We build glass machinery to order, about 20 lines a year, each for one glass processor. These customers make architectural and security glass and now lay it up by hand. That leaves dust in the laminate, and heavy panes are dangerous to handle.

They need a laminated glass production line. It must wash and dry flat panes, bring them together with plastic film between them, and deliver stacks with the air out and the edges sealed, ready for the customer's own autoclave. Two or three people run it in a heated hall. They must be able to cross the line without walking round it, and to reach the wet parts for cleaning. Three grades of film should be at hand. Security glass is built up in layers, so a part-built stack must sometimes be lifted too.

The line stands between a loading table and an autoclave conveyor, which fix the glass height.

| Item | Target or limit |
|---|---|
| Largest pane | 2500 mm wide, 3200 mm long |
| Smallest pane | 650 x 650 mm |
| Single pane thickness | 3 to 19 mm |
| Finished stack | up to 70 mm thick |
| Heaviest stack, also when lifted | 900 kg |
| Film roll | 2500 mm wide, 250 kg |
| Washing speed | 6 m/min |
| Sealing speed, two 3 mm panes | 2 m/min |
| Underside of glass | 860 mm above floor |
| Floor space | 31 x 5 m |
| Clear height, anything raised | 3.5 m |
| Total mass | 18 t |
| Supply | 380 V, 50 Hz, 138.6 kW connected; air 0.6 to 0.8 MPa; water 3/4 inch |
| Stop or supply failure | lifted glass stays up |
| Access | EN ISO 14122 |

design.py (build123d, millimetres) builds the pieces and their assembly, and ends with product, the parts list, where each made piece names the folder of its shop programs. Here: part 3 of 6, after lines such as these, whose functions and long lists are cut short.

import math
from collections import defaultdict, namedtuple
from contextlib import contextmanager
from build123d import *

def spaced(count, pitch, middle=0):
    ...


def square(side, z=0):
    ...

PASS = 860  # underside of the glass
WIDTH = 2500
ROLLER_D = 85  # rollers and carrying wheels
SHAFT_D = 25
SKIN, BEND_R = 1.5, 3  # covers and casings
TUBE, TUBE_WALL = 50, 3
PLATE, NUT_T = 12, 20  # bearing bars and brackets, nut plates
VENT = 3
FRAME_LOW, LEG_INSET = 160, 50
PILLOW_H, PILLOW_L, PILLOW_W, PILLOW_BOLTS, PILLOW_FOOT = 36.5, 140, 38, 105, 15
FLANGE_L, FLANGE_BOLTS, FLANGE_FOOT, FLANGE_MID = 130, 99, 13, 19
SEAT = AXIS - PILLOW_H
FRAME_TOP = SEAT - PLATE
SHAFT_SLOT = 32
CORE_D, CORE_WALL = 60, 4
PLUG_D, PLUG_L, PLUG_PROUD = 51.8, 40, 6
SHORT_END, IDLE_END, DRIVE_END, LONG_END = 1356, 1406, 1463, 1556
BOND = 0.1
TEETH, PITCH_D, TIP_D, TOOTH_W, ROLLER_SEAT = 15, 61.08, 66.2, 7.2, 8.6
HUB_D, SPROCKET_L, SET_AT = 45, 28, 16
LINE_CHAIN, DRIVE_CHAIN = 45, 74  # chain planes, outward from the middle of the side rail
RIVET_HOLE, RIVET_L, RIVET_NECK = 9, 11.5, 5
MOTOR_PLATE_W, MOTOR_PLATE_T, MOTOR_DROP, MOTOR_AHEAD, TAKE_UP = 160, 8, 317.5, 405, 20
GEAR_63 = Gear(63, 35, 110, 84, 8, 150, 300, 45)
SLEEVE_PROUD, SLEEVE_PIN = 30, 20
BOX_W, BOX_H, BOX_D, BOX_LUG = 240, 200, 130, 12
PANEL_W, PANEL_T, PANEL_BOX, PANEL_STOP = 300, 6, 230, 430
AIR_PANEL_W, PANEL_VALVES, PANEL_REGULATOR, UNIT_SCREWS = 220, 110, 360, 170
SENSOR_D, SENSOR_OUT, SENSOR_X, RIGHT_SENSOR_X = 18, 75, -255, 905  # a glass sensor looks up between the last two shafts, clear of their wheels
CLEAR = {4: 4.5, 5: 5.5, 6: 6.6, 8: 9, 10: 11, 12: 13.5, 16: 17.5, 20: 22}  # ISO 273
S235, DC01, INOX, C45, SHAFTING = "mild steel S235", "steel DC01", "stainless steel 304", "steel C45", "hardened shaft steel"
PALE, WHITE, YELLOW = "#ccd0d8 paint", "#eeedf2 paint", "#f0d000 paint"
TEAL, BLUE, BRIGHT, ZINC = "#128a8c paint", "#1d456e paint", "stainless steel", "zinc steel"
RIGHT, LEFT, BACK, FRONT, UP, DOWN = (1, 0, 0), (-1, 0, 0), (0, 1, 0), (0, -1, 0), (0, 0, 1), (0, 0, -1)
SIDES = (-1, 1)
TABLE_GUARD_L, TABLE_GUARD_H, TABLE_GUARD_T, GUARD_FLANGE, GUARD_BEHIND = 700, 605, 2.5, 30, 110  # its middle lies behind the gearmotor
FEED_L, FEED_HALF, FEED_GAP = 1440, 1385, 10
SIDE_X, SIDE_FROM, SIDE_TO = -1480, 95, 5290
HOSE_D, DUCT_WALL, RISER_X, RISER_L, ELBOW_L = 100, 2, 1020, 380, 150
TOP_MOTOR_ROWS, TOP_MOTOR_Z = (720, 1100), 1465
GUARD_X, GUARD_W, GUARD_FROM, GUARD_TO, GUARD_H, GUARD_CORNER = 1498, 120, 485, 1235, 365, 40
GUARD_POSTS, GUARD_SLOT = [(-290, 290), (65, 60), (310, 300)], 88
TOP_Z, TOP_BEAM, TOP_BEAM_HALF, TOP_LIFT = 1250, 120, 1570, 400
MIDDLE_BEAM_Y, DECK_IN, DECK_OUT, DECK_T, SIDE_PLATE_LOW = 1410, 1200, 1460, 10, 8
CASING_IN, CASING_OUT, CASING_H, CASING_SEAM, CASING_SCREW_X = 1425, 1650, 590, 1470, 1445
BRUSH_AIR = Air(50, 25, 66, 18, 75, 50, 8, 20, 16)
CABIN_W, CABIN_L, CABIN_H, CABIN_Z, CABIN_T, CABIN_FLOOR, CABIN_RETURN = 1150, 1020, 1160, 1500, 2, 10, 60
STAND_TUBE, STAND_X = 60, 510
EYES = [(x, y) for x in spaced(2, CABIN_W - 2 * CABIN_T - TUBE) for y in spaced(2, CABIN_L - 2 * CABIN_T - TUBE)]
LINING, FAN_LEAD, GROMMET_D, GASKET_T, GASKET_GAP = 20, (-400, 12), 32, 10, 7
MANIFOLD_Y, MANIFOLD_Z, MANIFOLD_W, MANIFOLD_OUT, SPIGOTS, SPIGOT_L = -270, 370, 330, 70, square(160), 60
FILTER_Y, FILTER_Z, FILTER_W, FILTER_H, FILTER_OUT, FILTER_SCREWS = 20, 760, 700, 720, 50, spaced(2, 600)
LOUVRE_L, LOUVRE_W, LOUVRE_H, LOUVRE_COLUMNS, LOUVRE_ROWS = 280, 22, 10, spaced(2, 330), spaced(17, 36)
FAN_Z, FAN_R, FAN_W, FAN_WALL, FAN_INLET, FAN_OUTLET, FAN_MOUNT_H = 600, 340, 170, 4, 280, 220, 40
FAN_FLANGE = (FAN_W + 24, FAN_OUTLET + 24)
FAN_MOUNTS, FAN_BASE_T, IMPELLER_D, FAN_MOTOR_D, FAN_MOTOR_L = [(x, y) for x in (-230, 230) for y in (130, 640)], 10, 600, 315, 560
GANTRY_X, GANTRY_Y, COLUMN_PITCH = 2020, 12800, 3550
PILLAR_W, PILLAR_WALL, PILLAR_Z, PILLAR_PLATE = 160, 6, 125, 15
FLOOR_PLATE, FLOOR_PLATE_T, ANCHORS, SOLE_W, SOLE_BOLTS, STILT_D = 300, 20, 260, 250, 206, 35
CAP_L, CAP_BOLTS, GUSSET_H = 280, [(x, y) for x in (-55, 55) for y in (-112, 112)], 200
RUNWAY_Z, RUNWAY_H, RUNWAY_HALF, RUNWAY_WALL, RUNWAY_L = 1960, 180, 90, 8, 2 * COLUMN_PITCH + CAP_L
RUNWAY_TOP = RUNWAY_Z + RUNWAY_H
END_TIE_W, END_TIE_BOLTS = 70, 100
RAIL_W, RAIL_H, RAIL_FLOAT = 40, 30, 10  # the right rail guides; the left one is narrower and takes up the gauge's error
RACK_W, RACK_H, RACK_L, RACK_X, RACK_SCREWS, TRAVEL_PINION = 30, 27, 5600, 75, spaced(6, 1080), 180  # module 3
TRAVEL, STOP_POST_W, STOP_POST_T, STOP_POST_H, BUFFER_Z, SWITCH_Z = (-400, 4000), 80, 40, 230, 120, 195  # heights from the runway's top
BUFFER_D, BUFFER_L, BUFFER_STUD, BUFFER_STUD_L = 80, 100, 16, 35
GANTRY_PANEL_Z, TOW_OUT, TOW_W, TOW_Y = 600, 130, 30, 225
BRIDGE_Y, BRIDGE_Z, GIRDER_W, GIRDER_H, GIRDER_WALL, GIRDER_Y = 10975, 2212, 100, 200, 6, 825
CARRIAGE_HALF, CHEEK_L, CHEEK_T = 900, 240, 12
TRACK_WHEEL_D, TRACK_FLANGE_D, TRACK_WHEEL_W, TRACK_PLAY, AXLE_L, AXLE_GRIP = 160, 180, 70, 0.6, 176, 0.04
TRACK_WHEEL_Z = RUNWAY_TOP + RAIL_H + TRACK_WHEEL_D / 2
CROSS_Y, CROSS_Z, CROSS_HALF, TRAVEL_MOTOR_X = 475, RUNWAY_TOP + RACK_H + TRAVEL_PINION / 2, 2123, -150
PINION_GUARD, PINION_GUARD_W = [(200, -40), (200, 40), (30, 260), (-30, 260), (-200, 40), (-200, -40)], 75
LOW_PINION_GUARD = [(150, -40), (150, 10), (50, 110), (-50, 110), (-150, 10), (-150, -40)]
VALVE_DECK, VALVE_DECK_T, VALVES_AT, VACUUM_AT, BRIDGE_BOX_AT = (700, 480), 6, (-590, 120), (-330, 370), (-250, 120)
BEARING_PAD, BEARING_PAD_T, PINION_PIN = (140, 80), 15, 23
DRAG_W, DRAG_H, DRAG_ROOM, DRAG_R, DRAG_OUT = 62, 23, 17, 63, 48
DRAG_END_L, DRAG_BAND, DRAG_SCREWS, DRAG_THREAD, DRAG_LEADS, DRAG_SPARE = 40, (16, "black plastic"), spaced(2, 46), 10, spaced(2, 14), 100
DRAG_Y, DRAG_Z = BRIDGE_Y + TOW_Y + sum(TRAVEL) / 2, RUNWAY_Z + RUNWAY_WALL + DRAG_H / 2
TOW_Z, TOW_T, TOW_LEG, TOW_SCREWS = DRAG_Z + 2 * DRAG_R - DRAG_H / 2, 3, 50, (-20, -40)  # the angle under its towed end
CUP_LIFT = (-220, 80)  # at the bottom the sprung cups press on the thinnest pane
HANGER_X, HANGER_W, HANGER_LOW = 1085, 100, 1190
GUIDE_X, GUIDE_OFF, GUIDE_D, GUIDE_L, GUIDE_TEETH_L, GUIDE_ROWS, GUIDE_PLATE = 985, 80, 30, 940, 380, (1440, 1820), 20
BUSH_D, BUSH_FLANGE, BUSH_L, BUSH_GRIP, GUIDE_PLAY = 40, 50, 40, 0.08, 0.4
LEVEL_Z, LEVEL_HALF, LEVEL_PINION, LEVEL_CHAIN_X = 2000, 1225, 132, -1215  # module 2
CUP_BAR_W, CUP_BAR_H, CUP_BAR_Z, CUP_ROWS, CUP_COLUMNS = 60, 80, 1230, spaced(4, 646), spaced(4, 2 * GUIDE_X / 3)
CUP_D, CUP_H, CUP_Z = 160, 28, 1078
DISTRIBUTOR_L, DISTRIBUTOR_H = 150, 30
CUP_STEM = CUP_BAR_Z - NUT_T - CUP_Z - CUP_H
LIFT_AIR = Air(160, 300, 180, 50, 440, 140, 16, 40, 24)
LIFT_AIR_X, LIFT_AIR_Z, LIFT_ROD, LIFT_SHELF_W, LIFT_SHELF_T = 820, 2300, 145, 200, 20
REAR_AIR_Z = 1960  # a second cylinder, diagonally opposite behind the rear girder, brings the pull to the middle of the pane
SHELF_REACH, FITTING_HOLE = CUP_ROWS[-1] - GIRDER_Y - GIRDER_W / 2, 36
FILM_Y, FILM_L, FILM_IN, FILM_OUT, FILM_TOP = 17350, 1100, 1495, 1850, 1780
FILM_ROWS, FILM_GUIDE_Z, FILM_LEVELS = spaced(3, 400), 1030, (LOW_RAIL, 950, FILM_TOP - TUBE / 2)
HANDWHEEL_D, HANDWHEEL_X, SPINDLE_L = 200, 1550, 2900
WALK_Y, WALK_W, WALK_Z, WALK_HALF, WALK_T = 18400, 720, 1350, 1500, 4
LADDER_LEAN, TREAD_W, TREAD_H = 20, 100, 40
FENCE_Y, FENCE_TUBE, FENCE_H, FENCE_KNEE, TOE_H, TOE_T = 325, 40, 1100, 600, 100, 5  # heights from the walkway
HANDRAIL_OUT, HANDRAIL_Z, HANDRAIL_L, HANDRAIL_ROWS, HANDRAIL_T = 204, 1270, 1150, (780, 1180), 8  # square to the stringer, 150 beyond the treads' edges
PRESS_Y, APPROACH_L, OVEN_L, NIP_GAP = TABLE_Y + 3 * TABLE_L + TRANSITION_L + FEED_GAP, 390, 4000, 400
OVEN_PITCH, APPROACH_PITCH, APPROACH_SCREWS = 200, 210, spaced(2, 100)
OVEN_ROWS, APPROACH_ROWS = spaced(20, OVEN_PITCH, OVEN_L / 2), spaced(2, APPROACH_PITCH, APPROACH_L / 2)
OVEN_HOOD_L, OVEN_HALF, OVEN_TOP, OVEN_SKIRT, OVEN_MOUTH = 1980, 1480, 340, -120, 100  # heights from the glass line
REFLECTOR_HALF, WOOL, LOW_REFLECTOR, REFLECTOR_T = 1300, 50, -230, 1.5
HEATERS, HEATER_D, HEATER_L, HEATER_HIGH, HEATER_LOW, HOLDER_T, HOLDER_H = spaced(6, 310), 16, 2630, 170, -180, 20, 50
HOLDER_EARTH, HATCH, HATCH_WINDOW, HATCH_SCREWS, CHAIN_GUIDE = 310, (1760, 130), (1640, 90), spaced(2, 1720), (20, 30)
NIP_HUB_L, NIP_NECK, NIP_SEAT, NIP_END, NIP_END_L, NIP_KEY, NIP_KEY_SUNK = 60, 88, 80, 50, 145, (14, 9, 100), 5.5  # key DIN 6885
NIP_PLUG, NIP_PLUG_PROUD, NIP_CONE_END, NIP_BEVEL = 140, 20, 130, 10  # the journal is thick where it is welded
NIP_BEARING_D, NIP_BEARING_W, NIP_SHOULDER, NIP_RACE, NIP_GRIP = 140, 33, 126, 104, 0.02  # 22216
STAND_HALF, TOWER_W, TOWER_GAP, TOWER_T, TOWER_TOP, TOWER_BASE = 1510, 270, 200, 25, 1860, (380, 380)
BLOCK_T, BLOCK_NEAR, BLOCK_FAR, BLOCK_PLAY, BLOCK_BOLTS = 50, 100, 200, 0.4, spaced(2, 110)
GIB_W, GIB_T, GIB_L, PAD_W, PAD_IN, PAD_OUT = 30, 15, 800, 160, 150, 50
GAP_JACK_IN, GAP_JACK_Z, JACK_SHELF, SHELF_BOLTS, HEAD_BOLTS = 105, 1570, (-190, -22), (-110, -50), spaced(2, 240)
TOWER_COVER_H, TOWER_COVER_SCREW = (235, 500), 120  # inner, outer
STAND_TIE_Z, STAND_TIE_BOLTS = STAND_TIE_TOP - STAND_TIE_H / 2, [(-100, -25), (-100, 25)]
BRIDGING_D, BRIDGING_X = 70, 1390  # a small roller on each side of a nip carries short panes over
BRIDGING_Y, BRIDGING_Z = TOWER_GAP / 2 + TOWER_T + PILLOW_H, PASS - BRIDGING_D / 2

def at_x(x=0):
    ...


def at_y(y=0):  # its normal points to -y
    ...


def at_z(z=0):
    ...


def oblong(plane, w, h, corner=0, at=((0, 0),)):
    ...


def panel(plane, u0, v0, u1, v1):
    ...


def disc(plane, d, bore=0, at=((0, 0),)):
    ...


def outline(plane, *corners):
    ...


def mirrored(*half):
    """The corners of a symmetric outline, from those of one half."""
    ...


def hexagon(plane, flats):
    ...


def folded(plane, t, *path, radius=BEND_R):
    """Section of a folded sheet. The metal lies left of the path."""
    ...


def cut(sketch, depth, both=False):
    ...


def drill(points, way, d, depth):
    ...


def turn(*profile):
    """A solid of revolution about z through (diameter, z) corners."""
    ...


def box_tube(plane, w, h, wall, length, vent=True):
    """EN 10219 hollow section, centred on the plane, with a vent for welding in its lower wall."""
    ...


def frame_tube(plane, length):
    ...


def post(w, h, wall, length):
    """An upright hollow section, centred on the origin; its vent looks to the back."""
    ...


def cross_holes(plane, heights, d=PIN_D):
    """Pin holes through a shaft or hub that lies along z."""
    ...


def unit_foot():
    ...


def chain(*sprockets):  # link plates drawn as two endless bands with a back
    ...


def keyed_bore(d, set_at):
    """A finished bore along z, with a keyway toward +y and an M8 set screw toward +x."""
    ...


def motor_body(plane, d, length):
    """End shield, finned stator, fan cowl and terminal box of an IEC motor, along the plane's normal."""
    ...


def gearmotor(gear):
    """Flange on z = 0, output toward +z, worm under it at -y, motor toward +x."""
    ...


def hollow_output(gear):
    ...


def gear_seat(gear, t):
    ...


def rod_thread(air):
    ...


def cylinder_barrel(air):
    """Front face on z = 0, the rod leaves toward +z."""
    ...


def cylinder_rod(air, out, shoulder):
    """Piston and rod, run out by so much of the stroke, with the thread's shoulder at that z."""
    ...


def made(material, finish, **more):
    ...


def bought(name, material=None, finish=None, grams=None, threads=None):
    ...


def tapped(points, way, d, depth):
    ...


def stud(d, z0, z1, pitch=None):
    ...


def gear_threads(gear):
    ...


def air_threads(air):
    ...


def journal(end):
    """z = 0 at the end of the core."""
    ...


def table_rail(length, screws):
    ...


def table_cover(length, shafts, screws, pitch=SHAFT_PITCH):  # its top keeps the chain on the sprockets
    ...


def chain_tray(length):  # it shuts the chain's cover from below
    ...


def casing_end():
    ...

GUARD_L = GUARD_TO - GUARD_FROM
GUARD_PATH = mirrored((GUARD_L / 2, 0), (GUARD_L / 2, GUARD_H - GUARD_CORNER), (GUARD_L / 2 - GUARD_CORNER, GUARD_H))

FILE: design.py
@made(INOX, BRIGHT)
def make_left_casing_end():
    with BuildPart() as piece:
        casing_end()
        cut(panel(at_y(), DECK_OUT - CASING_OUT, -CASING_H, 30 - SIDE_X - CASING_OUT, PASS - TOP_Z), SKIN, both=True)  # over the side shaft
    return piece.part


@made(INOX, BRIGHT)
def make_belt_guard_band():
    with BuildPart() as piece:
        extrude(folded(at_x(), SKIN, *GUARD_PATH), GUARD_W)
    return piece.part


@made(INOX, BRIGHT)
def make_belt_guard_face():
    with BuildPart() as piece:
        extrude(outline(at_x(), *GUARD_PATH), SKIN)
        cut(disc(at_x(), CLEAR[6], at=GUARD_POSTS), SKIN)
    return piece.part


@made(INOX, BRIGHT)
def make_belt_guard_back():
    with BuildPart() as piece:
        extrude(outline(at_x(), *GUARD_PATH), -SKIN)
        shafts = [(y - GUARD_FROM - GUARD_L / 2, TOP_MOTOR_Z + BRUSH_AIR.stroke / 2 - TOP_Z - SKIN) for y in TOP_MOTOR_ROWS]
        cut(oblong(at_x(), GUARD_SLOT, GUARD_SLOT + BRUSH_AIR.stroke, 30, at=shafts), -SKIN)
    return piece.part


@made(INOX, BRIGHT)
def make_belt_guard_post():
    with BuildPart() as piece:
        extrude(disc(at_z(), 14), -GUARD_W)
        drill([(0, 0, 0)], DOWN, 6, 14)
    return piece.part


# --- Blower box

STAND_H = CABIN_Z - TOP_Z
SIDE_L = CABIN_L - 2 * CABIN_RETURN


@made(S235, WHITE)
def make_stand_leg():
    with BuildPart() as piece:
        post(STAND_TUBE, STAND_TUBE, TUBE_WALL, STAND_H)
    return piece.part


@made(S235, WHITE)
def make_stand_prop():
    with BuildPart() as piece:
        post(40, 40, TUBE_WALL, STAND_H - 40)
    return piece.part


@made(S235, WHITE)
def make_stand_tie():
    with BuildPart() as piece:
        box_tube(at_x(), STAND_TUBE, 40, TUBE_WALL, 2 * STAND_X - STAND_TUBE)
    return piece.part


@made(S235, WHITE)
def make_stand_rail():
    with BuildPart() as piece:
        box_tube(at_y(), STAND_TUBE, 40, TUBE_WALL, CABIN_L - 2 * STAND_TUBE)
    return piece.part


@made(S235, WHITE)
def make_cabin_floor():
    with BuildPart() as piece:
        extrude(oblong(at_z(), CABIN_W, CABIN_L, BEND_R + CABIN_T), -CABIN_FLOOR)
        cut(disc(at_z(), 10, at=[(x, y + MANIFOLD_Y) for x, y in FAN_MOUNTS]), -CABIN_FLOOR)
        drill([(*FAN_LEAD, 0)], DOWN, GROMMET_D, CABIN_FLOOR)
    return piece.part


@bought("rubber grommet for a 32 hole, cable 20", "rubber EPDM", "black rubber", 12)
def make_grommet():
    with BuildPart() as piece:
        turn((21, 3), (GROMMET_D + 8, 3), (GROMMET_D + 8, 0), (GROMMET_D + BOND, 0), (GROMMET_D + BOND, -CABIN_FLOOR - 3), (21, -CABIN_FLOOR - 3))
    return piece.part


@made(DC01, WHITE)
def make_cabin_wall():
    with BuildPart() as piece:
        extrude(folded(at_z(), CABIN_T, *mirrored((-CABIN_W / 2, CABIN_RETURN), (-CABIN_W / 2, 0))), CABIN_H)
    return piece.part


@made(DC01, WHITE)
def make_cabin_outlet_side():
    with BuildPart() as piece:
        extrude(panel(at_x(), -SIDE_L / 2, 0, SIDE_L / 2, CABIN_H), -CABIN_T)
        cut(oblong(at_x(), FAN_W - 4 * FAN_WALL, FAN_OUTLET - 4 * FAN_WALL, at=[(MANIFOLD_Y, MANIFOLD_Z)]), -CABIN_T)
    return piece.part


@made(DC01, WHITE)
def make_cabin_inlet_side():
    with BuildPart() as piece:
        extrude(panel(at_x(), -SIDE_L / 2, 0, SIDE_L / 2, CABIN_H), CABIN_T)
        cut(oblong(at_x(), LOUVRE_L, FILTER_H - 80, 10, at=[(FILTER_Y + y, FILTER_Z) for y in LOUVRE_COLUMNS]), CABIN_T)
    return piece.part


@made(DC01, WHITE)
def make_cabin_roof():
    with BuildPart() as piece:
        extrude(folded(at_x(), CABIN_T, *mirrored((CABIN_L / 2 + BEND_R + CABIN_T, -25), (CABIN_L / 2 + BEND_R + CABIN_T, CABIN_T))), CABIN_W / 2, both=True)
        cut(disc(at_z(), CLEAR[10], at=EYES), CABIN_T)
    return piece.part


@made(S235, WHITE)
def make_eye_plate():
    with BuildPart() as piece:
        extrude(oblong(at_z(), TUBE, TUBE, 1.5 * TUBE_WALL), PLATE)
        drill([(0, 0, 0)], UP, 8, PLATE)
    return piece.part


@bought("eye bolt DIN 580 M8", "steel", ZINC, 60, stud(8, 0, -13))
def make_eye_bolt():
    with BuildPart() as piece:
        turn((0, -13), (8, -13), (8, 0), (20, 0), (17, 6), (0, 6))
        with Locations(at_y().location * Pos(0, 18.5)):
            Torus(14, 4)
    return piece.part


@made("foam", "grey foam")
def make_sound_lining():
    with BuildPart() as piece:
        extrude(oblong(at_y(), CABIN_W - 30, CABIN_H - 100), LINING / 2, both=True)
    return piece.part


@made("foam", "grey foam")
def make_outlet_gasket():  # drawn at its free thickness
    with BuildPart() as piece:
        extrude(oblong(at_x(), *FAN_FLANGE), -GASKET_T)
        cut(oblong(at_x(), FAN_W - 4 * FAN_WALL, FAN_OUTLET - 4 * FAN_WALL), -GASKET_T)
    return piece.part


@made(DC01, WHITE)
def make_manifold():
    with BuildPart() as piece:
        extrude(folded(at_y(), CABIN_T, *mirrored((MANIFOLD_W / 2, 0), (MANIFOLD_W / 2, MANIFOLD_OUT))), MANIFOLD_W / 2, both=True)
        cut(disc(at_z(MANIFOLD_OUT), HOSE_D - 2 * DUCT_WALL, at=SPIGOTS), -CABIN_T)
    return piece.part


@made(DC01, WHITE)
def make_manifold_end():
    with BuildPart() as piece:
        extrude(panel(at_y(), -MANIFOLD_W / 2, 0, MANIFOLD_W / 2, MANIFOLD_OUT), CABIN_T / 2, both=True)
    return piece.part


@made(S235, WHITE)
def make_hose_spigot():
    with BuildPart() as piece:
        extrude(disc(at_z(), HOSE_D, HOSE_D - 2 * DUCT_WALL), SPIGOT_L)
    return piece.part


@made(S235, WHITE)
def make_filter_stile():
    with BuildPart() as piece:
        box_tube(at_y(), 25, FILTER_OUT, TUBE_WALL, FILTER_H, vent=False)
        drill([(0, y, FILTER_OUT / 2) for y in FILTER_SCREWS], DOWN, RIVET_HOLE, TUBE_WALL)
    return piece.part


@made(S235, WHITE)
def make_filter_rail():
    with BuildPart() as piece:
        box_tube(at_x(), 25, FILTER_OUT, TUBE_WALL, FILTER_W - 50)
    return piece.part


@bought("panel air filter G4, 648 x 668 x 48", "PP", "white plastic", 900)
def make_air_filter():
    with BuildPart() as piece:
        extrude(oblong(at_z(), FILTER_W - 51, FILTER_H - 51), FILTER_OUT - 0.5)
    return piece.part


@made(DC01, WHITE)
def make_louvre_panel():
    with BuildPart() as piece:
        extrude(oblong(at_z(), FILTER_W, FILTER_H), SKIN)
        half, lip = LOUVRE_L / 2, -LOUVRE_W / 2
        with BuildPart(mode=Mode.PRIVATE) as hood:
            extrude(outline(at_x(), (lip, -SKIN), (-lip, -SKIN), (-lip, 0), (lip, LOUVRE_H)), half, both=True)
            extrude(outline(at_y(), *mirrored((half, -SKIN), (half, 0), (half - LOUVRE_H, LOUVRE_H))), LOUVRE_W, both=True, mode=Mode.INTERSECT)
        for z, mode in ((SKIN, Mode.ADD), (0, Mode.SUBTRACT)):
            with Locations(*[(x, y, z) for x in LOUVRE_COLUMNS for y in LOUVRE_ROWS]):
                add(hood.part, mode=mode)
        cut(disc(at_z(), CLEAR[6], at=[(x, y) for x in spaced(2, FILTER_W - 25) for y in FILTER_SCREWS]), SKIN)
    return piece.part


@bought("rubber vibration mount 50 x 40, M10 stud and M10 socket", "rubber NR", "black rubber", 150, stud(10, 0, -CABIN_FLOOR) + tapped([(0, 0, FAN_MOUNT_H)], DOWN, 10, 17))
def make_fan_mount():
    with BuildPart() as piece:
        turn((0, -CABIN_FLOOR), (10, -CABIN_FLOOR), (10, 0), (50, 0), (50, FAN_MOUNT_H), (0, FAN_MOUNT_H))
        drill([(0, 0, FAN_MOUNT_H)], DOWN, 10, 17)
    return piece.part


BLOWER = "high-pressure centrifugal blower with motor, 18.5 kW 380 V 35 A, 2900 rpm"

@bought(BLOWER, "steel", BLUE, 190000)
def make_blower():  # the origin is the middle of the impeller, the motor lies toward +y
    with BuildPart() as piece:
        floor = FAN_MOUNT_H - FAN_Z
        extrude(disc(at_y(), 2 * FAN_R + 10), FAN_W / 2, both=True)
        extrude(oblong(at_x(), FAN_W, FAN_OUTLET, at=[(0, MANIFOLD_Z - FAN_Z)]), CABIN_W / 2 - CABIN_T - GASKET_GAP)
        extrude(oblong(at_x(CABIN_W / 2 - CABIN_T - GASKET_GAP), *FAN_FLANGE, at=[(0, MANIFOLD_Z - FAN_Z)]), -FAN_WALL)
        motor_body(Plane((0, FAN_W / 2, 0), x_dir=LEFT, z_dir=BACK), FAN_MOTOR_D, FAN_MOTOR_L)
        extrude(panel(at_z(floor), -260, FAN_W / 2, 260, 670), FAN_BASE_T)
        extrude(panel(at_z(floor), -110, 160, 110, 470), -floor - 60)  # pedestal
        cut(disc(at_y(), 2 * (FAN_R - FAN_WALL) + 10), FAN_W / 2 - FAN_WALL, both=True)
        cut(oblong(at_x(), FAN_W - 2 * FAN_WALL, FAN_OUTLET - 2 * FAN_WALL, at=[(0, MANIFOLD_Z - FAN_Z)]), CABIN_W)
        cut(disc(at_y(), FAN_INLET), FAN_W)
        cut(disc(at_y(), 42.2), -FAN_MOTOR_L)
        cut(disc(at_z(floor), CLEAR[10], at=FAN_MOUNTS), FAN_BASE_T)
    return piece.part


@bought(BLOWER, "steel", "steel", 25000)
def make_impeller():
    with BuildPart() as piece:
        extrude(disc(at_y(), 42), 1 - FAN_MOTOR_L)
        extrude(disc(at_y(60), IMPELLER_D), 5)
        with BuildSketch(at_y(55)):
            with PolarLocations((IMPELLER_D + FAN_INLET) / 4 - 5, 12):
                Rectangle((IMPELLER_D - FAN_INLET) / 2, 3, rotation=-30)
        extrude(amount=110)
        extrude(disc(at_y(-55), IMPELLER_D, FAN_INLET), 4)
    return piece.part


# --- Gantry portal

PILLAR_H = RUNWAY_Z - PILLAR_PLATE - PILLAR_Z
STILT_H = PILLAR_Z - PILLAR_PLATE - FLOOR_PLATE_T
RAIL_JOINT = BRIDGE_Y - GANTRY_Y + sum(TRAVEL) / 2  # two rails reach from the middle of the travel to the stop posts
RAIL_L = (TRAVEL[1] - TRAVEL[0]) / 2 + CARRIAGE_HALF + CHEEK_L + CHEEK_T + BUFFER_L


def channel(w, length):
    """A rolled channel along y, with its back on the origin and its flanges toward +x."""
    extrude(panel(at_y(), 0, -RUNWAY_H / 2, w, RUNWAY_H / 2), length / 2, both=True)
    cut(panel(at_y(), RUNWAY_WALL, RUNWAY_WALL - RUNWAY_H / 2, w, RUNWAY_H / 2 - RUNWAY_WALL), length / 2, both=True)


def runway_channel(hand, rack):
    """Half the runway's length; it is spliced over the middle column."""
    def own(rows):
        return [hand * (y - RUNWAY_L / 4) for y in rows if y > 0]

    channel(RUNWAY_HALF, RUNWAY_L / 2)
    drill([(x, v, -RUNWAY_H / 2) for x, y in CAP_BOLTS[2:] for v in own(spaced(3, COLUMN_PITCH, y))], UP, CLEAR[12], RUNWAY_WALL)
    if rack:
        drill([(RACK_X, y, RUNWAY_H / 2) for y in own(RACK_SCREWS)], DOWN, 8, RUNWAY_WALL)


@made(S235, PALE)
def make_floor_plate():
    with BuildPart() as piece:
        extrude(oblong(at_z(), FLOOR_PLATE, FLOOR_PLATE, 6), FLOOR_PLATE_T)
        cut(disc(at_z(), CLEAR[16], at=[(s * ANCHORS / 2, 0) for s in SIDES] + [(0, s * ANCHORS / 2) for s in SIDES]), FLOOR_PLATE_T)
    return piece.part


@made(S235, PALE)
def make_column_stilt():
    with BuildPart() as piece:
        extrude(disc(at_z(), STILT_D), -STILT_H)
        drill([(0, 0, 0)], DOWN, 16, 35)
    return piece.part


@made(S235, PALE)
def make_column_sole():
    with BuildPart() as piece:
        extrude(oblong(at_z(), SOLE_W, SOLE_W, 6), -PILLAR_PLATE)
        drill(square(SOLE_BOLTS), DOWN, CLEAR[16], PILLAR_PLATE)
    return piece.part


@made(S235, PALE)
def make_gantry_column():
    with BuildPart() as piece:
        post(PILLAR_W, PILLAR_W, PILLAR_WALL, PILLAR_H)
    return piece.part


@made(S235, PALE)
def make_column_cap():
    with BuildPart() as piece:
        extrude(oblong(at_z(), 2 * RUNWAY_HALF, CAP_L, 6), -PILLAR_PLATE)
        cut(disc(at_z(), 12, at=CAP_BOLTS), -PILLAR_PLATE)
    return piece.part


@made(S235, PALE)
def make_column_gusset():
    with BuildPart() as piece:
        reach = (CAP_L - PILLAR_W) / 2
        extrude(outline(at_x(), (0, 0), (0, -GUSSET_H), (10, -GUSSET_H), (reach, -15), (reach, 0)), CHEEK_T / 2, both=True)
    return piece.part


@made(S235, PALE)
def make_left_hand_channel():
    with BuildPart() as piece:
        runway_channel(-1, rack=False)
        drill([(DRAG_OUT + x, GANTRY_Y + RUNWAY_L / 4 - DRAG_Y - DRAG_END_L / 2, -RUNWAY_H / 2) for x in DRAG_SCREWS], UP, CLEAR[6], RUNWAY_WALL)  # for the energy chain
    return piece.part


@made(S235, PALE)
def make_right_hand_channel():
    with BuildPart() as piece:
        runway_channel(1, rack=False)
    return piece.part


@made(S235, PALE)
def make_left_hand_rack_channel():
    with BuildPart() as piece:
        runway_channel(-1, rack=True)
    return piece.part


@made(S235, PALE)
def make_right_hand_rack_channel():
    with BuildPart() as piece:
        runway_channel(1, rack=True)
    return piece.part


@made(S235, PALE)
def make_runway_end_plate():
    with BuildPart() as piece:
        extrude(oblong(at_z(), 2 * RUNWAY_HALF, RUNWAY_H), PILLAR_PLATE)
        drill(square(END_TIE_BOLTS), UP, 12, PILLAR_PLATE)
    return piece.part


@made(S235, PALE)
def make_end_tie():
    with BuildPart() as piece:
        channel(END_TIE_W, 2 * (GANTRY_X + RUNWAY_HALF))
        drill([(0, s * GANTRY_X + y, z) for s in SIDES for y, z, _ in square(END_TIE_BOLTS)], RIGHT, CLEAR[12], RUNWAY_WALL)
    return piece.part


@made("structural steel S355", "steel")
def make_track_rail():
    with BuildPart() as piece:
        extrude(oblong(at_y(), RAIL_W, RAIL_H), RAIL_L / 2, both=True)
    return piece.part


@made("structural steel S355", "steel")
def make_narrow_rail():
    with BuildPart() as piece:
        extrude(oblong(at_y(), RAIL_W - RAIL_FLOAT, RAIL_H), RAIL_L / 2, both=True)
    return piece.part


@made(S235, PALE)
def make_stop_post():  # it stands on the runway against the rail's end, with 8 mm fillets all round
    with BuildPart() as piece:
        extrude(panel(at_z(), 0, -STOP_POST_W / 2, STOP_POST_H, STOP_POST_W / 2), -STOP_POST_T)
        drill([(BUFFER_Z, 0, 0)], DOWN, BUFFER_STUD, STOP_POST_T)
        drill([(SWITCH_Z, 0, 0)], DOWN, SENSOR_D, STOP_POST_T)
    return piece.part


@bought("cellular polyurethane crane buffer 80 x 100, stud M16 x 35, 500 J at a stroke of 75", "rubber PU", "black rubber", 400, stud(BUFFER_STUD, 0, -BUFFER_STUD_L))
def make_buffer():  # a pair stops the loaded bridge from full speed; the stud goes in with thread lock
    with BuildPart() as piece:
        extrude(disc(at_z(), BUFFER_D), BUFFER_L)
        fillet(piece.edges().sort_by(Axis.Z)[-1], 8)
        extrude(disc(at_z(), BUFFER_STUD), -BUFFER_STUD_L)
    return piece.part


@bought("photoelectric limit sensor M18 x 1, background suppression, range 250, 24 V PNP, with lock nut", "brass", "nickel", 80, stud(SENSOR_D, -45, 0, 1))
def make_limit_sensor():  # it switches 165 before the buffer; the bridge brakes in 95
    with BuildPart() as piece:
        turn((0, -45), (SENSOR_D, -45), (SENSOR_D, 15), (0, 15))
        extrude(hexagon(at_z(), 24), 4)
    return piece.part


TRAVEL_RACK = "rack and pinion set, module 3, rack 30 x 30 x 5600, pinion of 60 teeth"


def pinion(d):  # drawn to its pitch circle
    turn((SHAFT_D, -14), (d, -14), (d, 14), (HUB_D, 14), (HUB_D, 32), (SHAFT_D, 32))
    cross_holes(at_x(), [PINION_PIN])


@bought(TRAVEL_RACK, C45, "blackened steel", 35000)
def make_travel_rack():  # drawn to its pitch line
    with BuildPart() as piece:
        extrude(oblong(at_z(), RACK_W, RACK_L), RACK_H - 0.5)
        drill([(0, y, 0) for y in RACK_SCREWS], UP, CLEAR[8], RACK_H)
        drill([(0, y, PLATE) for y in RACK_SCREWS], UP, 15, RACK_H)
    return piece.part


@bought(TRAVEL_RACK, C45, "blackened steel", 5500)
def make_travel_pinion():
    with BuildPart() as piece:
        pinion(TRAVEL_PINION)
    return piece.part


# --- Bridge

GIRDER_Z = BRIDGE_Z + GIRDER_H / 2
HANGER_L = BRIDGE_Z - HANGER_LOW


@made(S235, YELLOW)
def make_bridge_girder():
    with BuildPart() as piece:
        box_tube(at_x(), GIRDER_W, GIRDER_H, GIRDER_WALL, 2 * GANTRY_X - GIRDER_W)
    return piece.part


@made(S235, YELLOW)
def make_end_carriage():  # drilled in both walls, so that one piece serves both sides
    with BuildPart() as piece:
        box_tube(at_y(), GIRDER_W, GIRDER_H, GIRDER_WALL, 2 * CARRIAGE_HALF, vent=False)
        for s in SIDES:
            drill([(s * GIRDER_W / 2, CROSS_Y, CROSS_Z - GIRDER_Z)], (-s, 0, 0), SHAFT_SLOT, GIRDER_WALL)
    return piece.part


@made(S235, YELLOW)
def make_bearing_pad():
    with BuildPart() as piece:
        extrude(oblong(at_z(), *BEARING_PAD, 8), BEARING_PAD_T)
        drill([(0, 0, 0)], UP, SHAFT_SLOT, BEARING_PAD_T)
        drill([(x, 0, 0) for x in spaced(2, FLANGE_BOLTS)], UP, 12, BEARING_PAD_T)
    return piece.part


@made(S235, YELLOW)
def make_wheel_cheek():
    with BuildPart() as piece:
        extrude(panel(at_x(), -CHEEK_L / 2, BRIDGE_Z - TRACK_WHEEL_Z, CHEEK_L / 2, BRIDGE_Z + GIRDER_H - TRACK_WHEEL_Z), CHEEK_T / 2, both=True)
        cut(disc(at_x(), SHAFT_SLOT), CHEEK_T, both=True)
        cut(disc(at_x(), 12, at=[(y, 0) for y in spaced(2, FLANGE_BOLTS)]), CHEEK_T, both=True)
    return piece.part


@made(S235, YELLOW)
def make_bumper_plate():  # it straddles the rail as a sweep and derailment guard
    with BuildPart() as piece:
        extrude(panel(at_y(), -GIRDER_W / 2, RUNWAY_TOP + 8 - GIRDER_Z, GIRDER_W / 2, GIRDER_H / 2), CHEEK_T / 2, both=True)
        cut(oblong(at_y(), RAIL_W + 3, RAIL_H + 3, at=[(0, RUNWAY_TOP + RAIL_H / 2 - GIRDER_Z)]), CHEEK_T, both=True)
    return piece.part


@made(S235, YELLOW)
def make_tow_arm():  # it tows the energy chain in the runway's outer channel
    with BuildPart() as piece:
        out, low, high = GIRDER_W / 2 - TOW_OUT, TOW_Z - TOW_LEG - BRIDGE_Z, 2 * TOW_W
        extrude(outline(at_y(), (0, 15), (0, GIRDER_H / 2 + TOW_W), (out, high), (out, low), (out + TOW_W, low), (out + TOW_W, 15)), PANEL_T)
        drill([(out + TOW_W / 2, 0, TOW_Z + z - BRIDGE_Z) for z in TOW_SCREWS], FRONT, 6, PANEL_T)
    return piece.part


@made(DC01, YELLOW)
def make_tow_angle():  # x = 0 on the runway's web
    with BuildPart() as piece:
        extrude(folded(at_x(-TOW_OUT), TOW_T, (TOW_LEG, 0), (0, 0), (0, -TOW_LEG)), TOW_OUT - DRAG_OUT + DRAG_W / 2)
        drill([(x - DRAG_OUT, DRAG_END_L / 2, 0) for x in DRAG_SCREWS], DOWN, CLEAR[6], TOW_T)
        drill([(TOW_W / 2 - TOW_OUT, 0, z) for z in TOW_SCREWS], BACK, CLEAR[6], TOW_T)
    return piece.part

DRAG_SEATS = [(x, DRAG_END_L / 2, -DRAG_H / 2) for x in DRAG_SCREWS]


@bought("end bracket with M6 bushes and strain relief, sold in pairs on an energy chain R63, inside 50 x 17, 2600 long", "PA6-GF30", "black plastic", 50, tapped(DRAG_SEATS, UP, 6, DRAG_THREAD))
def make_energy_chain_end():  # the links between the two ends are listed with the cables
    with BuildPart() as piece:
        extrude(oblong(at_y(), DRAG_W, DRAG_H), -DRAG_END_L)
        cut(oblong(at_y(), DRAG_W - 2 * DRAG_BAND[0], DRAG_ROOM), -DRAG_END_L)
        drill(DRAG_SEATS, UP, 6, DRAG_THREAD)
    return piece.part


@made(C45, "steel")
def make_track_wheel():
    with BuildPart() as piece:
        half, tread = TRACK_WHEEL_W / 2, (RAIL_W + TRACK_PLAY) / 2
        side = [(SHAFT_D, half - 1), (SHAFT_D + 2, half), (TRACK_FLANGE_D - 4, half), (TRACK_FLANGE_D, half - 2), (TRACK_FLANGE_D, tread), (TRACK_WHEEL_D, tread)]
        turn(*side, *[(d, -z) for d, z in reversed(side)])
    return piece.part


@made(C45, "steel")
def make_wheel_axle():
    with BuildPart() as piece:
        side = [(0, AXLE_L / 2), (SHAFT_D - 2, AXLE_L / 2), (SHAFT_D, AXLE_L / 2 - 1), (SHAFT_D, TRACK_WHEEL_W / 2 + 2), (SHAFT_D + AXLE_GRIP, TRACK_WHEEL_W / 2)]
        turn(*side, *[(d, -z) for d, z in reversed(side)])
    return piece.part


@made(SHAFTING, "bright steel")
def make_cross_shaft():
    with BuildPart() as piece:
        extrude(disc(at_z(), SHAFT_D), CROSS_HALF, both=True)
        cross_holes(at_x(), spaced(2, 2 * (GANTRY_X - RACK_X - PINION_PIN)))
        cross_holes(at_y(), [TRAVEL_MOTOR_X + SLEEVE_PIN])
    return piece.part


@made(S235, YELLOW)
def make_travel_motor_plate():
    with BuildPart() as piece:
        extrude(panel(at_z(), CROSS_Y - GIRDER_Y + GIRDER_W / 2, -65, 65, 65), MOTOR_PLATE_T)
        gear_seat(GEAR_63, MOTOR_PLATE_T)
    return piece.part


TRAVEL_DRIVE = "worm gear motor size 63, hollow shaft 25, 25:1, 1.1 kW 380 V 2.7 A, 56 rpm, 130 N m, with brake and encoder"


@bought(TRAVEL_DRIVE, "aluminium", "#26262a paint", 20000, gear_threads(GEAR_63))
def make_travel_gearmotor():
    with BuildPart() as piece:
        gearmotor(GEAR_63)
    return piece.part


@bought(TRAVEL_DRIVE, C45, "steel", 1400)
def make_travel_output():
    with BuildPart() as piece:
        hollow_output(GEAR_63)
    return piece.part


@made(DC01, YELLOW)
def make_pinion_guard():
    with BuildPart() as piece:
        extrude(folded(at_x(), CABIN_T, *PINION_GUARD), -PINION_GUARD_W)
    return piece.part


@made(DC01, YELLOW)
def make_pinion_guard_gable():
    with BuildPart() as piece:
        top = BRIDGE_Z + GIRDER_H - CROSS_Z
        extrude(outline(at_x(), *PINION_GUARD), CABIN_T)
        split(bisect_by=at_z(top))
    return piece.part


@made(DC01, YELLOW)
def make_low_pinion_guard():
    with BuildPart() as piece:
        extrude(folded(at_x(), CABIN_T, *LOW_PINION_GUARD), PINION_GUARD_W)
    return piece.part


@made(DC01, YELLOW)
def make_low_pinion_guard_side():
    with BuildPart() as piece:
        extrude(outline(at_x(), *LOW_PINION_GUARD), CABIN_T)
        cut(disc(at_x(), SHAFT_SLOT), CABIN_T)
    return piece.part


@made(S235, YELLOW)
def make_valve_deck():  # the origin is the bridge's front right corner
    with BuildPart() as piece:
        extrude(panel(at_z(), -VALVE_DECK[0], 0, 0, VALVE_DECK[1]), VALVE_DECK_T)
        pairs = ((VALVES_AT, UNIT_SCREWS), (VACUUM_AT, UNIT_SCREWS), (BRIDGE_BOX_AT, BOX_W + 2 * BOX_LUG))
        drill([(x, at[1], 0) for at, pitch in pairs for x in spaced(2, pitch, at[0])], UP, 6, VALVE_DECK_T)
    return piece.part


@bought("vacuum generator, -0.08 MPa, with reservoir, filter, check valve, gauge and vacuum switch 24 V", "aluminium", "#8d8774 paint", 6000)
def make_vacuum_generator():
    with BuildPart() as piece:
        unit_foot()
        extrude(disc(at_z(), 130), 200)  # reservoir
        extrude(oblong(at_z(200), 280, 80, 8, at=[(-30, 0)]), 80)  # ejector
        extrude(disc(at_z(200), 60, at=[(-130, 0)]), -110)  # filter bowl
        extrude(disc(at_y(), 70, at=[(20, 305)]), 15, both=True)  # gauge
        extrude(disc(at_x(110), 50, at=[(0, 240)]), 70)  # silencer
    return piece.part


@made(S235, YELLOW)
def make_hanger_post():
    with BuildPart() as piece:
        post(HANGER_W, HANGER_W, GIRDER_WALL, HANGER_L)
        z = LEVEL_Z - HANGER_LOW - HANGER_L / 2
        for s in SIDES:
            drill([(s * HANGER_W / 2, 0, z)], (-s, 0, 0), SHAFT_SLOT, GIRDER_WALL)
    return piece.part


@made(S235, YELLOW)
def make_guide_bracket():
    with BuildPart() as piece:
        face = HANGER_X - HANGER_W / 2 - GUIDE_X
        extrude(outline(at_z(), (face, 38), (-38, 38), (-38, -30), (face - 20, -GUIDE_OFF - 35), (face, -GUIDE_OFF - 35)), GUIDE_PLATE / 2, both=True)
        cut(disc(at_z(), BUSH_D), GUIDE_PLATE, both=True)
    return piece.part


@made("phosphor bronze", "bronze")
def make_guide_bush():
    with BuildPart() as piece:
        seat = BUSH_D + BUSH_GRIP
        turn((GUIDE_D + 2, 5 - BUSH_L), (seat - 2, 5 - BUSH_L), (seat, 7 - BUSH_L), (seat, 0), (BUSH_FLANGE, 0), (BUSH_FLANGE, 5), (GUIDE_D + 2, 5), (GUIDE_D + GUIDE_PLAY, 4), (GUIDE_D + GUIDE_PLAY, 6 - BUSH_L))
    return piece.part


LEVEL_RACK = "round rack and pinion set, module 2, ground rack 30 x 940, pinion of 66 teeth"


@bought(LEVEL_RACK, C45, "chrome", 5100, stud(16, 0, 2 - NUT_T))
def make_guide_rack():  # drawn to its pitch line
    with BuildPart() as piece:
        turn((0, 2 - NUT_T), (16, 2 - NUT_T), (16, 0), (GUIDE_D, 0), (GUIDE_D, GUIDE_L - 2), (GUIDE_D - 4, GUIDE_L), (0, GUIDE_L))
        cut(panel(at_z(GUIDE_L), -GUIDE_D, -GUIDE_D, GUIDE_D, LEVEL_PINION / 2 + 0.5 - GUIDE_OFF), -GUIDE_TEETH_L)
    return piece.part


@bought(LEVEL_RACK, C45, YELLOW, 2800)
def make_level_pinion():
    with BuildPart() as piece:
        pinion(LEVEL_PINION)
    return piece.part


@made(SHAFTING, YELLOW)
def make_level_shaft():
    with BuildPart() as piece:
        extrude(disc(at_z(), SHAFT_D), LEVEL_HALF, both=True)
        cross_holes(at_y(), [*spaced(2, 2 * (GUIDE_X - PINION_PIN)), LEVEL_CHAIN_X + SET_AT])
    return piece.part


@bought("roller chain 08B-1, simplex, 265 pitches, closed by a turnbuckle", "steel", "blackened steel", 2550)
def make_level_chain():  # it runs only 140 to and fro
    with BuildPart() as piece:
        chain((-GIRDER_Y, 0), (GIRDER_Y, 0))
        extrude(hexagon(at_x().shift_origin((0, PITCH_D / 2, 0)), 22), 60, both=True)
    return piece.part


@made(S235, YELLOW)
def make_lift_cylinder_shelf():
    with BuildPart() as piece:
        extrude(panel(at_z(), -LIFT_SHELF_W / 2, -LIFT_SHELF_W / 2, LIFT_SHELF_W / 2, SHELF_REACH), -LIFT_SHELF_T)
        drill([(0, 0, 0)], DOWN, LIFT_AIR.rod + 10, LIFT_SHELF_T)
        drill(square(LIFT_AIR.bolts), DOWN, CLEAR[16], LIFT_SHELF_T)
    return piece.part


def shelf_cheek(z):
    """It carries a shelf at that height into the whole depth of the girder."""
    top, low, tip = BRIDGE_Z + GIRDER_H - 10 - z, min(BRIDGE_Z + 10 - z, -LIFT_SHELF_T), -LIFT_SHELF_W / 2
    extrude(outline(at_x(), (SHELF_REACH, low), (SHELF_REACH, top), (SHELF_REACH - 25, top), (tip, 15), (tip, -LIFT_SHELF_T)), CHEEK_T / 2, both=True)
    cut(disc(at_x(), FITTING_HOLE, at=[(0, LIFT_AIR.cap_l / 2)]), CHEEK_T, both=True)  # for the cylinder's lower air fitting


@made(S235, YELLOW)
def make_front_shelf_cheek():
    with BuildPart() as piece:
        shelf_cheek(LIFT_AIR_Z)
    return piece.part


@made(S235, YELLOW)
def make_rear_shelf_cheek():
    with BuildPart() as piece:
        shelf_cheek(REAR_AIR_Z)
    return piece.part


LIFT_CYLINDER = "tie-rod air cylinder 160 x 300, cushioned, 11310 N pull at 6 bar"


@bought(LIFT_CYLINDER, "aluminium", "anodised aluminium", 12000, air_threads(LIFT_AIR))
def make_cup_cylinder():
    with BuildPart() as piece:
        cylinder_barrel(LIFT_AIR)
    return piece.part


@bought(LIFT_CYLINDER, C45, "chrome", 7000, stud(LIFT_AIR.thread, LIFT_ROD, LIFT_ROD + rod_thread(LIFT_AIR)))
def make_cup_cylinder_rod():
    with BuildPart() as piece:
        cylinder_rod(LIFT_AIR, CUP_LIFT[1], LIFT_ROD)
    return piece.part


# --- Cup frame


@made(S235, PALE)
def make_cup_frame_rail():
    with BuildPart() as piece:
        box_tube(at_y(), CUP_BAR_W, CUP_BAR_H, 4, 2 * CUP_ROWS[-1] + CUP_BAR_W, vent=False)
        drill([(0, y, CUP_BAR_H / 2) for y in spaced(2, UNIT_SCREWS)], DOWN, RIVET_HOLE, 4)
    return piece.part


@bought("vacuum distributor, inlet 12, sixteen push-in outlets 8", "aluminium", "anodised aluminium", 800)
def make_vacuum_distributor():
    with BuildPart() as piece:
        unit_foot()
        extrude(oblong(at_z(), DISTRIBUTOR_L, CUP_BAR_W), DISTRIBUTOR_H)
    return piece.part


@made(S235, PALE)
def make_cup_bar():
    with BuildPart() as piece:
        box_tube(at_x(), CUP_BAR_W, CUP_BAR_H, 4, 2 * GUIDE_X - CUP_BAR_W)
    return piece.part


def pull_rod(z):
    extrude(disc(at_z(), LIFT_AIR.rod), CUP_BAR_Z + CUP_BAR_H - z + LIFT_ROD)
    drill([(0, 0, 0)], DOWN, LIFT_AIR.thread, rod_thread(LIFT_AIR) + 5)


@made(S235, PALE)
def make_front_pull_rod():
    with BuildPart() as piece:
        pull_rod(LIFT_AIR_Z)
    return piece.part


@made(S235, PALE)
def make_rear_pull_rod():
    with BuildPart() as piece:
        pull_rod(REAR_AIR_Z)
    return piece.part


CUP = "vacuum suction cup 160, flat, nitrile, on a sprung ball-jointed stem M16 with shut-off valve, 1600 N at -0.08 MPa"


@bought(CUP, "steel", ZINC, 750, stud(16, 0, NUT_T - 2))
def make_cup_stem():
    with BuildPart() as piece:
        turn((0, NUT_T - 2), (16, NUT_T - 2), (16, 0), (28, 0), (28, -14), (22, -14), (22, 20 - CUP_STEM), (36, 20 - CUP_STEM), (36, 6 - CUP_STEM), (100, 4 - CUP_STEM), (100, -CUP_STEM), (0, -CUP_STEM))
        extrude(disc(at_y(), 8, at=[(0, 14 - CUP_STEM)]), -34)  # hose nipple
    return piece.part


@bought(CUP, "rubber NBR", "black rubber", 230)
def make_suction_cup():
    with BuildPart() as piece:
        lip = -CUP_STEM - CUP_H
        turn((0, -CUP_STEM), (104, -CUP_STEM), (CUP_D, lip + 3), (CUP_D, lip), (CUP_D - 10, lip), (90, lip + 16), (0, lip + 16))
    return piece.part


# --- Film holder and crossover

LADDER_RUN = math.tan(math.radians(LADDER_LEAN))


@made(S235, WHITE)
def make_film_leg():
    with BuildPart() as piece:
        post(TUBE, TUBE, TUBE_WALL, FILM_TOP - FRAME_LOW)
    return piece.part


@made(S235, WHITE)
def make_film_rail():
    with BuildPart() as piece:
        frame_tube(at_y(), FILM_L - TUBE)
    return piece.part


@made(S235, WHITE)
def make_film_tie():
    with BuildPart() as piece:
        frame_tube(at_x(), FILM_OUT - FILM_IN - TUBE)
    return piece.part


@made(S235, WHITE)
def make_film_bearing_bar():
    with BuildPart() as piece:
        bearing_bar(FILM_L + TUBE, [y + (FILM_L + TUBE) / 2 for y in FILM_ROWS])
    return piece.part


@made(S235, WHITE)
def make_film_guide():
    with BuildPart() as piece:
        extrude(disc(at_z(), 40, 40 - 2 * TUBE_WALL), FILM_IN - TUBE / 2, both=True)
        drill([(0, 0, 0)], LEFT, VENT, 40)
    return piece.part


@made(S235, PALE)
def make_spindle_tube():  # a roll of 250 kg hangs on it
    with BuildPart() as piece:
        extrude(disc(at_z(), CORE_D, CORE_D - 2 * CORE_WALL), SPINDLE_L / 2, both=True)
        drill([(0, 0, SPINDLE_L / 2 - 2 * PLUG_L)], RIGHT, VENT, CORE_D)
    return piece.part


@bought("handwheel 200, bore 25, set screw M8", "aluminium", "aluminium", 900, tapped([(HUB_D / 2, 0, SET_AT)], LEFT, 8, 10))
def make_handwheel():
    with BuildPart() as piece:
        Torus(HANDWHEEL_D / 2 - 10, 10)
        extrude(disc(at_z(-5), HUB_D), 32)
        with PolarLocations(HANDWHEEL_D / 4, 3, 60):
            Box(HANDWHEEL_D / 2 - 20, 18, 8)
        keyed_bore(SHAFT_D, SET_AT)
    return piece.part


@made(S235, WHITE)
def make_walk_beam():
    with BuildPart() as piece:
        box_tube(at_x(), TUBE, 2 * TUBE, TUBE_WALL, 2 * WALK_HALF + 80, vent=False)
    return piece.part


@made(S235, WHITE)
def make_walk_plate():
    with BuildPart() as piece:
        extrude(oblong(at_z(), 2 * WALK_HALF + 40, WALK_W - 20), WALK_T)
    return piece.part


@made(S235, WHITE)
def make_ladder_stringer():
    with BuildPart() as piece:
        length = (WALK_Z - 2 * TUBE - FLOOR_PLATE_T) / math.cos(math.radians(LADDER_LEAN))
        post(TUBE, TUBE, TUBE_WALL, length + TUBE)
        for s in SIDES:
            split(bisect_by=Plane((0, 0, s * length / 2), z_dir=(-s * LADDER_RUN, 0, -s)))
    return piece.part


@made(S235, WHITE)
def make_ladder_tread():  # it also bears the walkway's plate
    with BuildPart() as piece:
        box_tube(at_y(), TREAD_W, TREAD_H, TUBE_WALL, WALK_W - 2 * TUBE)
    return piece.part


@made(S235, WHITE)
def make_ladder_shoe():
    with BuildPart() as piece:
        extrude(oblong(at_z(), 100, WALK_W + 40, 6), FLOOR_PLATE_T)
        drill([(0, y, 0) for y in spaced(2, WALK_W / 2)], UP, CLEAR[16], FLOOR_PLATE_T)
    return piece.part


@made(S235, WHITE)
def make_guard_post():
    with BuildPart() as piece:
        post(FENCE_TUBE, FENCE_TUBE, TUBE_WALL, FENCE_H - FENCE_TUBE)
    return piece.part


@made(S235, WHITE)
def make_guard_rail():
    with BuildPart() as piece:
        box_tube(at_x(), FENCE_TUBE, FENCE_TUBE, TUBE_WALL, 2 * WALK_HALF + 40, vent=False)
    return piece.part


@made(S235, WHITE)
def make_toe_plate():
    with BuildPart() as piece:
        extrude(oblong(at_y(), 2 * WALK_HALF + 40, TOE_H), TOE_T / 2, both=True)
    return piece.part


@made(S235, WHITE)
def make_step_handrail():
    with BuildPart() as piece:
        post(FENCE_TUBE, FENCE_TUBE, TUBE_WALL, HANDRAIL_L)
    return piece.part


@made(S235, WHITE)
def make_handrail_bracket():  # x = 0 on the stringer's middle
    with BuildPart() as piece:
        extrude(panel(at_y(), -20, -20, HANDRAIL_OUT - FENCE_TUBE / 2, 20), HANDRAIL_T / 2, both=True)
    return piece.part


# --- Ovens


def heater_holes(z):
    cut(disc(at_x(), 22, at=[(y, z) for y in (0, *HEATERS)]), -REFLECTOR_HALF)
    cut(disc(at_x(), HEATER_D + 1, at=[(y, z) for y in HEATERS]), REFLECTOR_HALF)

REFLECTOR_TOP = OVEN_TOP - SKIN - WOOL - 0.5


@made(S235, PALE)
def make_oven_rail():
    with BuildPart() as piece:
        frame_tube(at_y(), bay(OVEN_L, 2))
    return piece.part


@made(S235, PALE)
def make_oven_bearing_bar():
    with BuildPart() as piece:
        bearing_bar(OVEN_L, OVEN_ROWS)
    return piece.part


@made(S235, PALE)
def make_approach_rail():
    with BuildPart() as piece:
        table_rail(bay(APPROACH_L, 1), APPROACH_SCREWS)
    return piece.part


@made(S235, PALE)
def make_oven_chain_tray():
    with BuildPart() as piece:
        chain_tray(OVEN_L - TABLE_GUARD_L + GUARD_BEHIND)
    return piece.part


@made(S235, PALE)
def make_approach_chain_tray():
    with BuildPart() as piece:
        chain_tray(APPROACH_L - 2)
    return piece.part


@made(INOX, BRIGHT)
def make_approach_cover():
    with BuildPart() as piece:
        table_cover(APPROACH_L, len(APPROACH_ROWS), APPROACH_SCREWS, APPROACH_PITCH)
    return piece.part


@bought("roller chain 08B-1, simplex, 78 pitches", "steel", "blackened steel", 690)
def make_approach_chain():
    with BuildPart() as piece:
        chain((APPROACH_ROWS[0], 0), (APPROACH_L + OVEN_ROWS[0], 0))
    return piece.part


@made("structural steel S355", "steel")
def make_head_journal():
    with BuildPart() as piece:
        journal(DRIVE_END)
        cross_holes(at_x(), [FEED_HALF + x - SET_AT - WIDTH / 2 for x in (LINE_CHAIN, DRIVE_CHAIN)])
    return piece.part


@made(S235, PALE)
def make_approach_bearing_bar():
    with BuildPart() as piece:
        bearing_bar(APPROACH_L, APPROACH_ROWS)
    return piece.part


@made("silicone", "#e4e2de rubber")
def make_oven_roller_covering():
    with BuildPart() as piece:
        extrude(disc(at_z(), ROLLER_D, CORE_D + BOND), WIDTH / 2, both=True)
    return piece.part


@made("silicone", "#e4e2de rubber")
def make_bridging_covering():
    with BuildPart() as piece:
        extrude(disc(at_z(), BRIDGING_D, CORE_D + BOND), WIDTH / 2, both=True)
    return piece.part


@bought("roller chain 08B-1, simplex, 614 pitches", "steel", "blackened steel", 5400)
def make_oven_chain():
    with BuildPart() as piece:
        chain(*[(y, 0) for y in spaced(2, OVEN_ROWS[-1] - OVEN_ROWS[0])])
    return piece.part


@made(INOX, BRIGHT)
def make_lower_reflector():
    with BuildPart() as piece:
        rim = FRAME_TOP - TUBE - REFLECTOR_T - PASS
        extrude(folded(at_y(), REFLECTOR_T, *mirrored((-FEED_HALF, rim), (-REFLECTOR_HALF, rim), (-REFLECTOR_HALF, LOW_REFLECTOR))), bay(OVEN_L, 2) / 2 - 2, both=True)
        heater_holes(HEATER_LOW)
    return piece.part


@made(INOX, BRIGHT)
def make_hood_reflector():
    with BuildPart() as piece:
        extrude(folded(at_y(), REFLECTOR_T, *mirrored((REFLECTOR_HALF, 10), (REFLECTOR_HALF, REFLECTOR_TOP))), OVEN_HOOD_L / 2 - TUBE_WALL, both=True)
        heater_holes(HEATER_HIGH)
    return piece.part


@made(INOX, BRIGHT)
def make_heater_holder():
    with BuildPart() as piece:
        extrude(oblong(at_y(), HOLDER_T, HOLDER_H), HEATERS[-1] + 40, both=True)
        drill([(-HOLDER_T / 2, y, 0) for y in (0, *HEATERS)], RIGHT, 20, HOLDER_T)
        drill([(-HOLDER_T / 2, HOLDER_EARTH, 0)], RIGHT, 6, HOLDER_T)
    return piece.part


@bought("thermocouple type K with thermostat and thermal cut-out 200 C, stem M20", INOX, BRIGHT, 180, stud(20, 0, HOLDER_T))
def make_oven_probe():
    with BuildPart() as piece:
        turn((0, -30), (30, -30), (30, 0), (20, 0), (20, HOLDER_T), (6, HOLDER_T), (6, 300), (0, 300))
    return piece.part

@bought("quartz infrared heater tube 380 V 2 kW, 2630 long, both leads at one end, ceramic head with thread M20", "glass", "clear", 700, stud(20, 0, HOLDER_T))
def make_quartz_heater():
    with BuildPart() as piece:
        turn((0, -30), (30, -30), (30, 0), (20, 0), (20, HOLDER_T), (HEATER_D, HOLDER_T), (HEATER_D, HEATER_L), (0, HEATER_L))
    return piece.part


@made(DC01, WHITE)
def make_oven_hood_end():
    with BuildPart() as piece:
        side, top, foot = OVEN_HALF - SKIN - 0.5, OVEN_TOP - SKIN, FEED_HALF + TUBE / 2
        half = [(REFLECTOR_HALF - 10, OVEN_MOUTH), (REFLECTOR_HALF - 10, SEAT - PASS), (foot, SEAT - PASS), (foot, 5), (side, 5), (side, top - 4), (side - 4, top)]
        extrude(outline(at_y(), *mirrored(*half)), TUBE_WALL / 2, both=True)
        cut(disc(at_y(), 30, at=[(s * FEED_HALF, top - 50) for s in SIDES]), TUBE_WALL, both=True)  # for the hoist's hooks
    return piece.part


@made(S235, WHITE)
def make_chain_guide():  # it keeps the chain on the sprockets
    with BuildPart() as piece:
        extrude(oblong(at_y(), *CHAIN_GUIDE), OVEN_HOOD_L / 2 - TUBE_WALL, both=True)
    return piece.part


@made(DC01, WHITE)
def make_heater_hatch():
    with BuildPart() as piece:
        extrude(oblong(at_z(), *HATCH, 8), SKIN)
        drill([(x, 0, 0) for x in HATCH_SCREWS], UP, CLEAR[6], SKIN)
    return piece.part


@bought("mineral wool slab 50, 2600 x 1970", "mineral wool", "#c9b98a felt", 26000)
def make_wool_slab():
    with BuildPart() as piece:
        extrude(oblong(at_z(), 2 * REFLECTOR_HALF, OVEN_HOOD_L - 10), WOOL)
    return piece.part


@made(DC01, WHITE)
def make_oven_casing():
    with BuildPart() as piece:
        extrude(folded(at_y(), SKIN, *mirrored((OVEN_HALF, OVEN_SKIRT), (OVEN_HALF, OVEN_TOP))), OVEN_HOOD_L / 2, both=True)
        cut(oblong(at_x(-OVEN_HALF), *HATCH_WINDOW, 8, at=[(0, HEATER_HIGH)]), SKIN)  # the upper heaters come out through it
        drill([(-OVEN_HALF, y, HEATER_HIGH) for y in HATCH_SCREWS], RIGHT, RIVET_HOLE, SKIN)
    return piece.part


# --- Nip stands

CHEEK_TOP = TOWER_TOP - TOWER_T
BEARING_FACE = STAND_HALF + BLOCK_T / 2 - 1 - WIDTH / 2  # outer face of a bearing, from the end of the roll
KEY_AT = BEARING_FACE + NIP_END_L / 2


def nip_journal(*end):
    """z = 0 at the end of the roll."""
    shoulder = BEARING_FACE - NIP_BEARING_W
    turn((0, -NIP_HUB_L), (NIP_PLUG - 4, -NIP_HUB_L), (NIP_PLUG, 2 - NIP_HUB_L), (NIP_PLUG, NIP_PLUG_PROUD), (NIP_NECK, NIP_CONE_END), (NIP_NECK, shoulder),
         (NIP_SEAT + NIP_GRIP, shoulder), (NIP_SEAT + NIP_GRIP, BEARING_FACE - 1), (NIP_SEAT - 2, BEARING_FACE), *end)


@made(S235, PALE)
def make_tower_base():
    with BuildPart() as piece:
        extrude(oblong(at_z(), *TOWER_BASE, 8), FLOOR_PLATE_T)
        drill(square(TOWER_BASE[0] - 66), UP, CLEAR[20], FLOOR_PLATE_T)
    return piece.part


@made(S235, PALE)
def make_tower_cheek():
    with BuildPart() as piece:
        extrude(panel(at_y(), -TOWER_W / 2, FLOOR_PLATE_T, TOWER_W / 2, CHEEK_TOP), TOWER_T / 2, both=True)
        cut(disc(at_y(), CLEAR[12], at=[(x, GAP_JACK_Z + TOWER_T / 2) for x in SHELF_BOLTS]), TOWER_T, both=True)
        cut(disc(at_y(), 12, at=[(x, STAND_TIE_Z + z) for x, z in STAND_TIE_BOLTS]), TOWER_T, both=True)
        cut(disc(at_y(), 10, at=[(BRIDGING_X - STAND_HALF, z) for z in spaced(2, PILLOW_BOLTS, BRIDGING_Z)]), TOWER_T, both=True)
        drill([(x, 0, CHEEK_TOP) for x in HEAD_BOLTS], DOWN, 12, 20)
        for s in SIDES:
            drill([(s * TOWER_W / 2, 0, CHEEK_TOP - TOWER_COVER_SCREW)], (-s, 0, 0), 6, 12)
    return piece.part


@made(S235, PALE)
def make_block_seat():
    with BuildPart() as piece:
        extrude(oblong(at_z(), 160, TOWER_GAP), -TOWER_T)
        drill([(0, y, 0) for y in BLOCK_BOLTS], DOWN, CLEAR[16], TOWER_T)
    return piece.part


@made(S235, PALE)
def make_gib():
    with BuildPart() as piece:
        extrude(oblong(at_z(), GIB_W, GIB_T), GIB_L)
    return piece.part
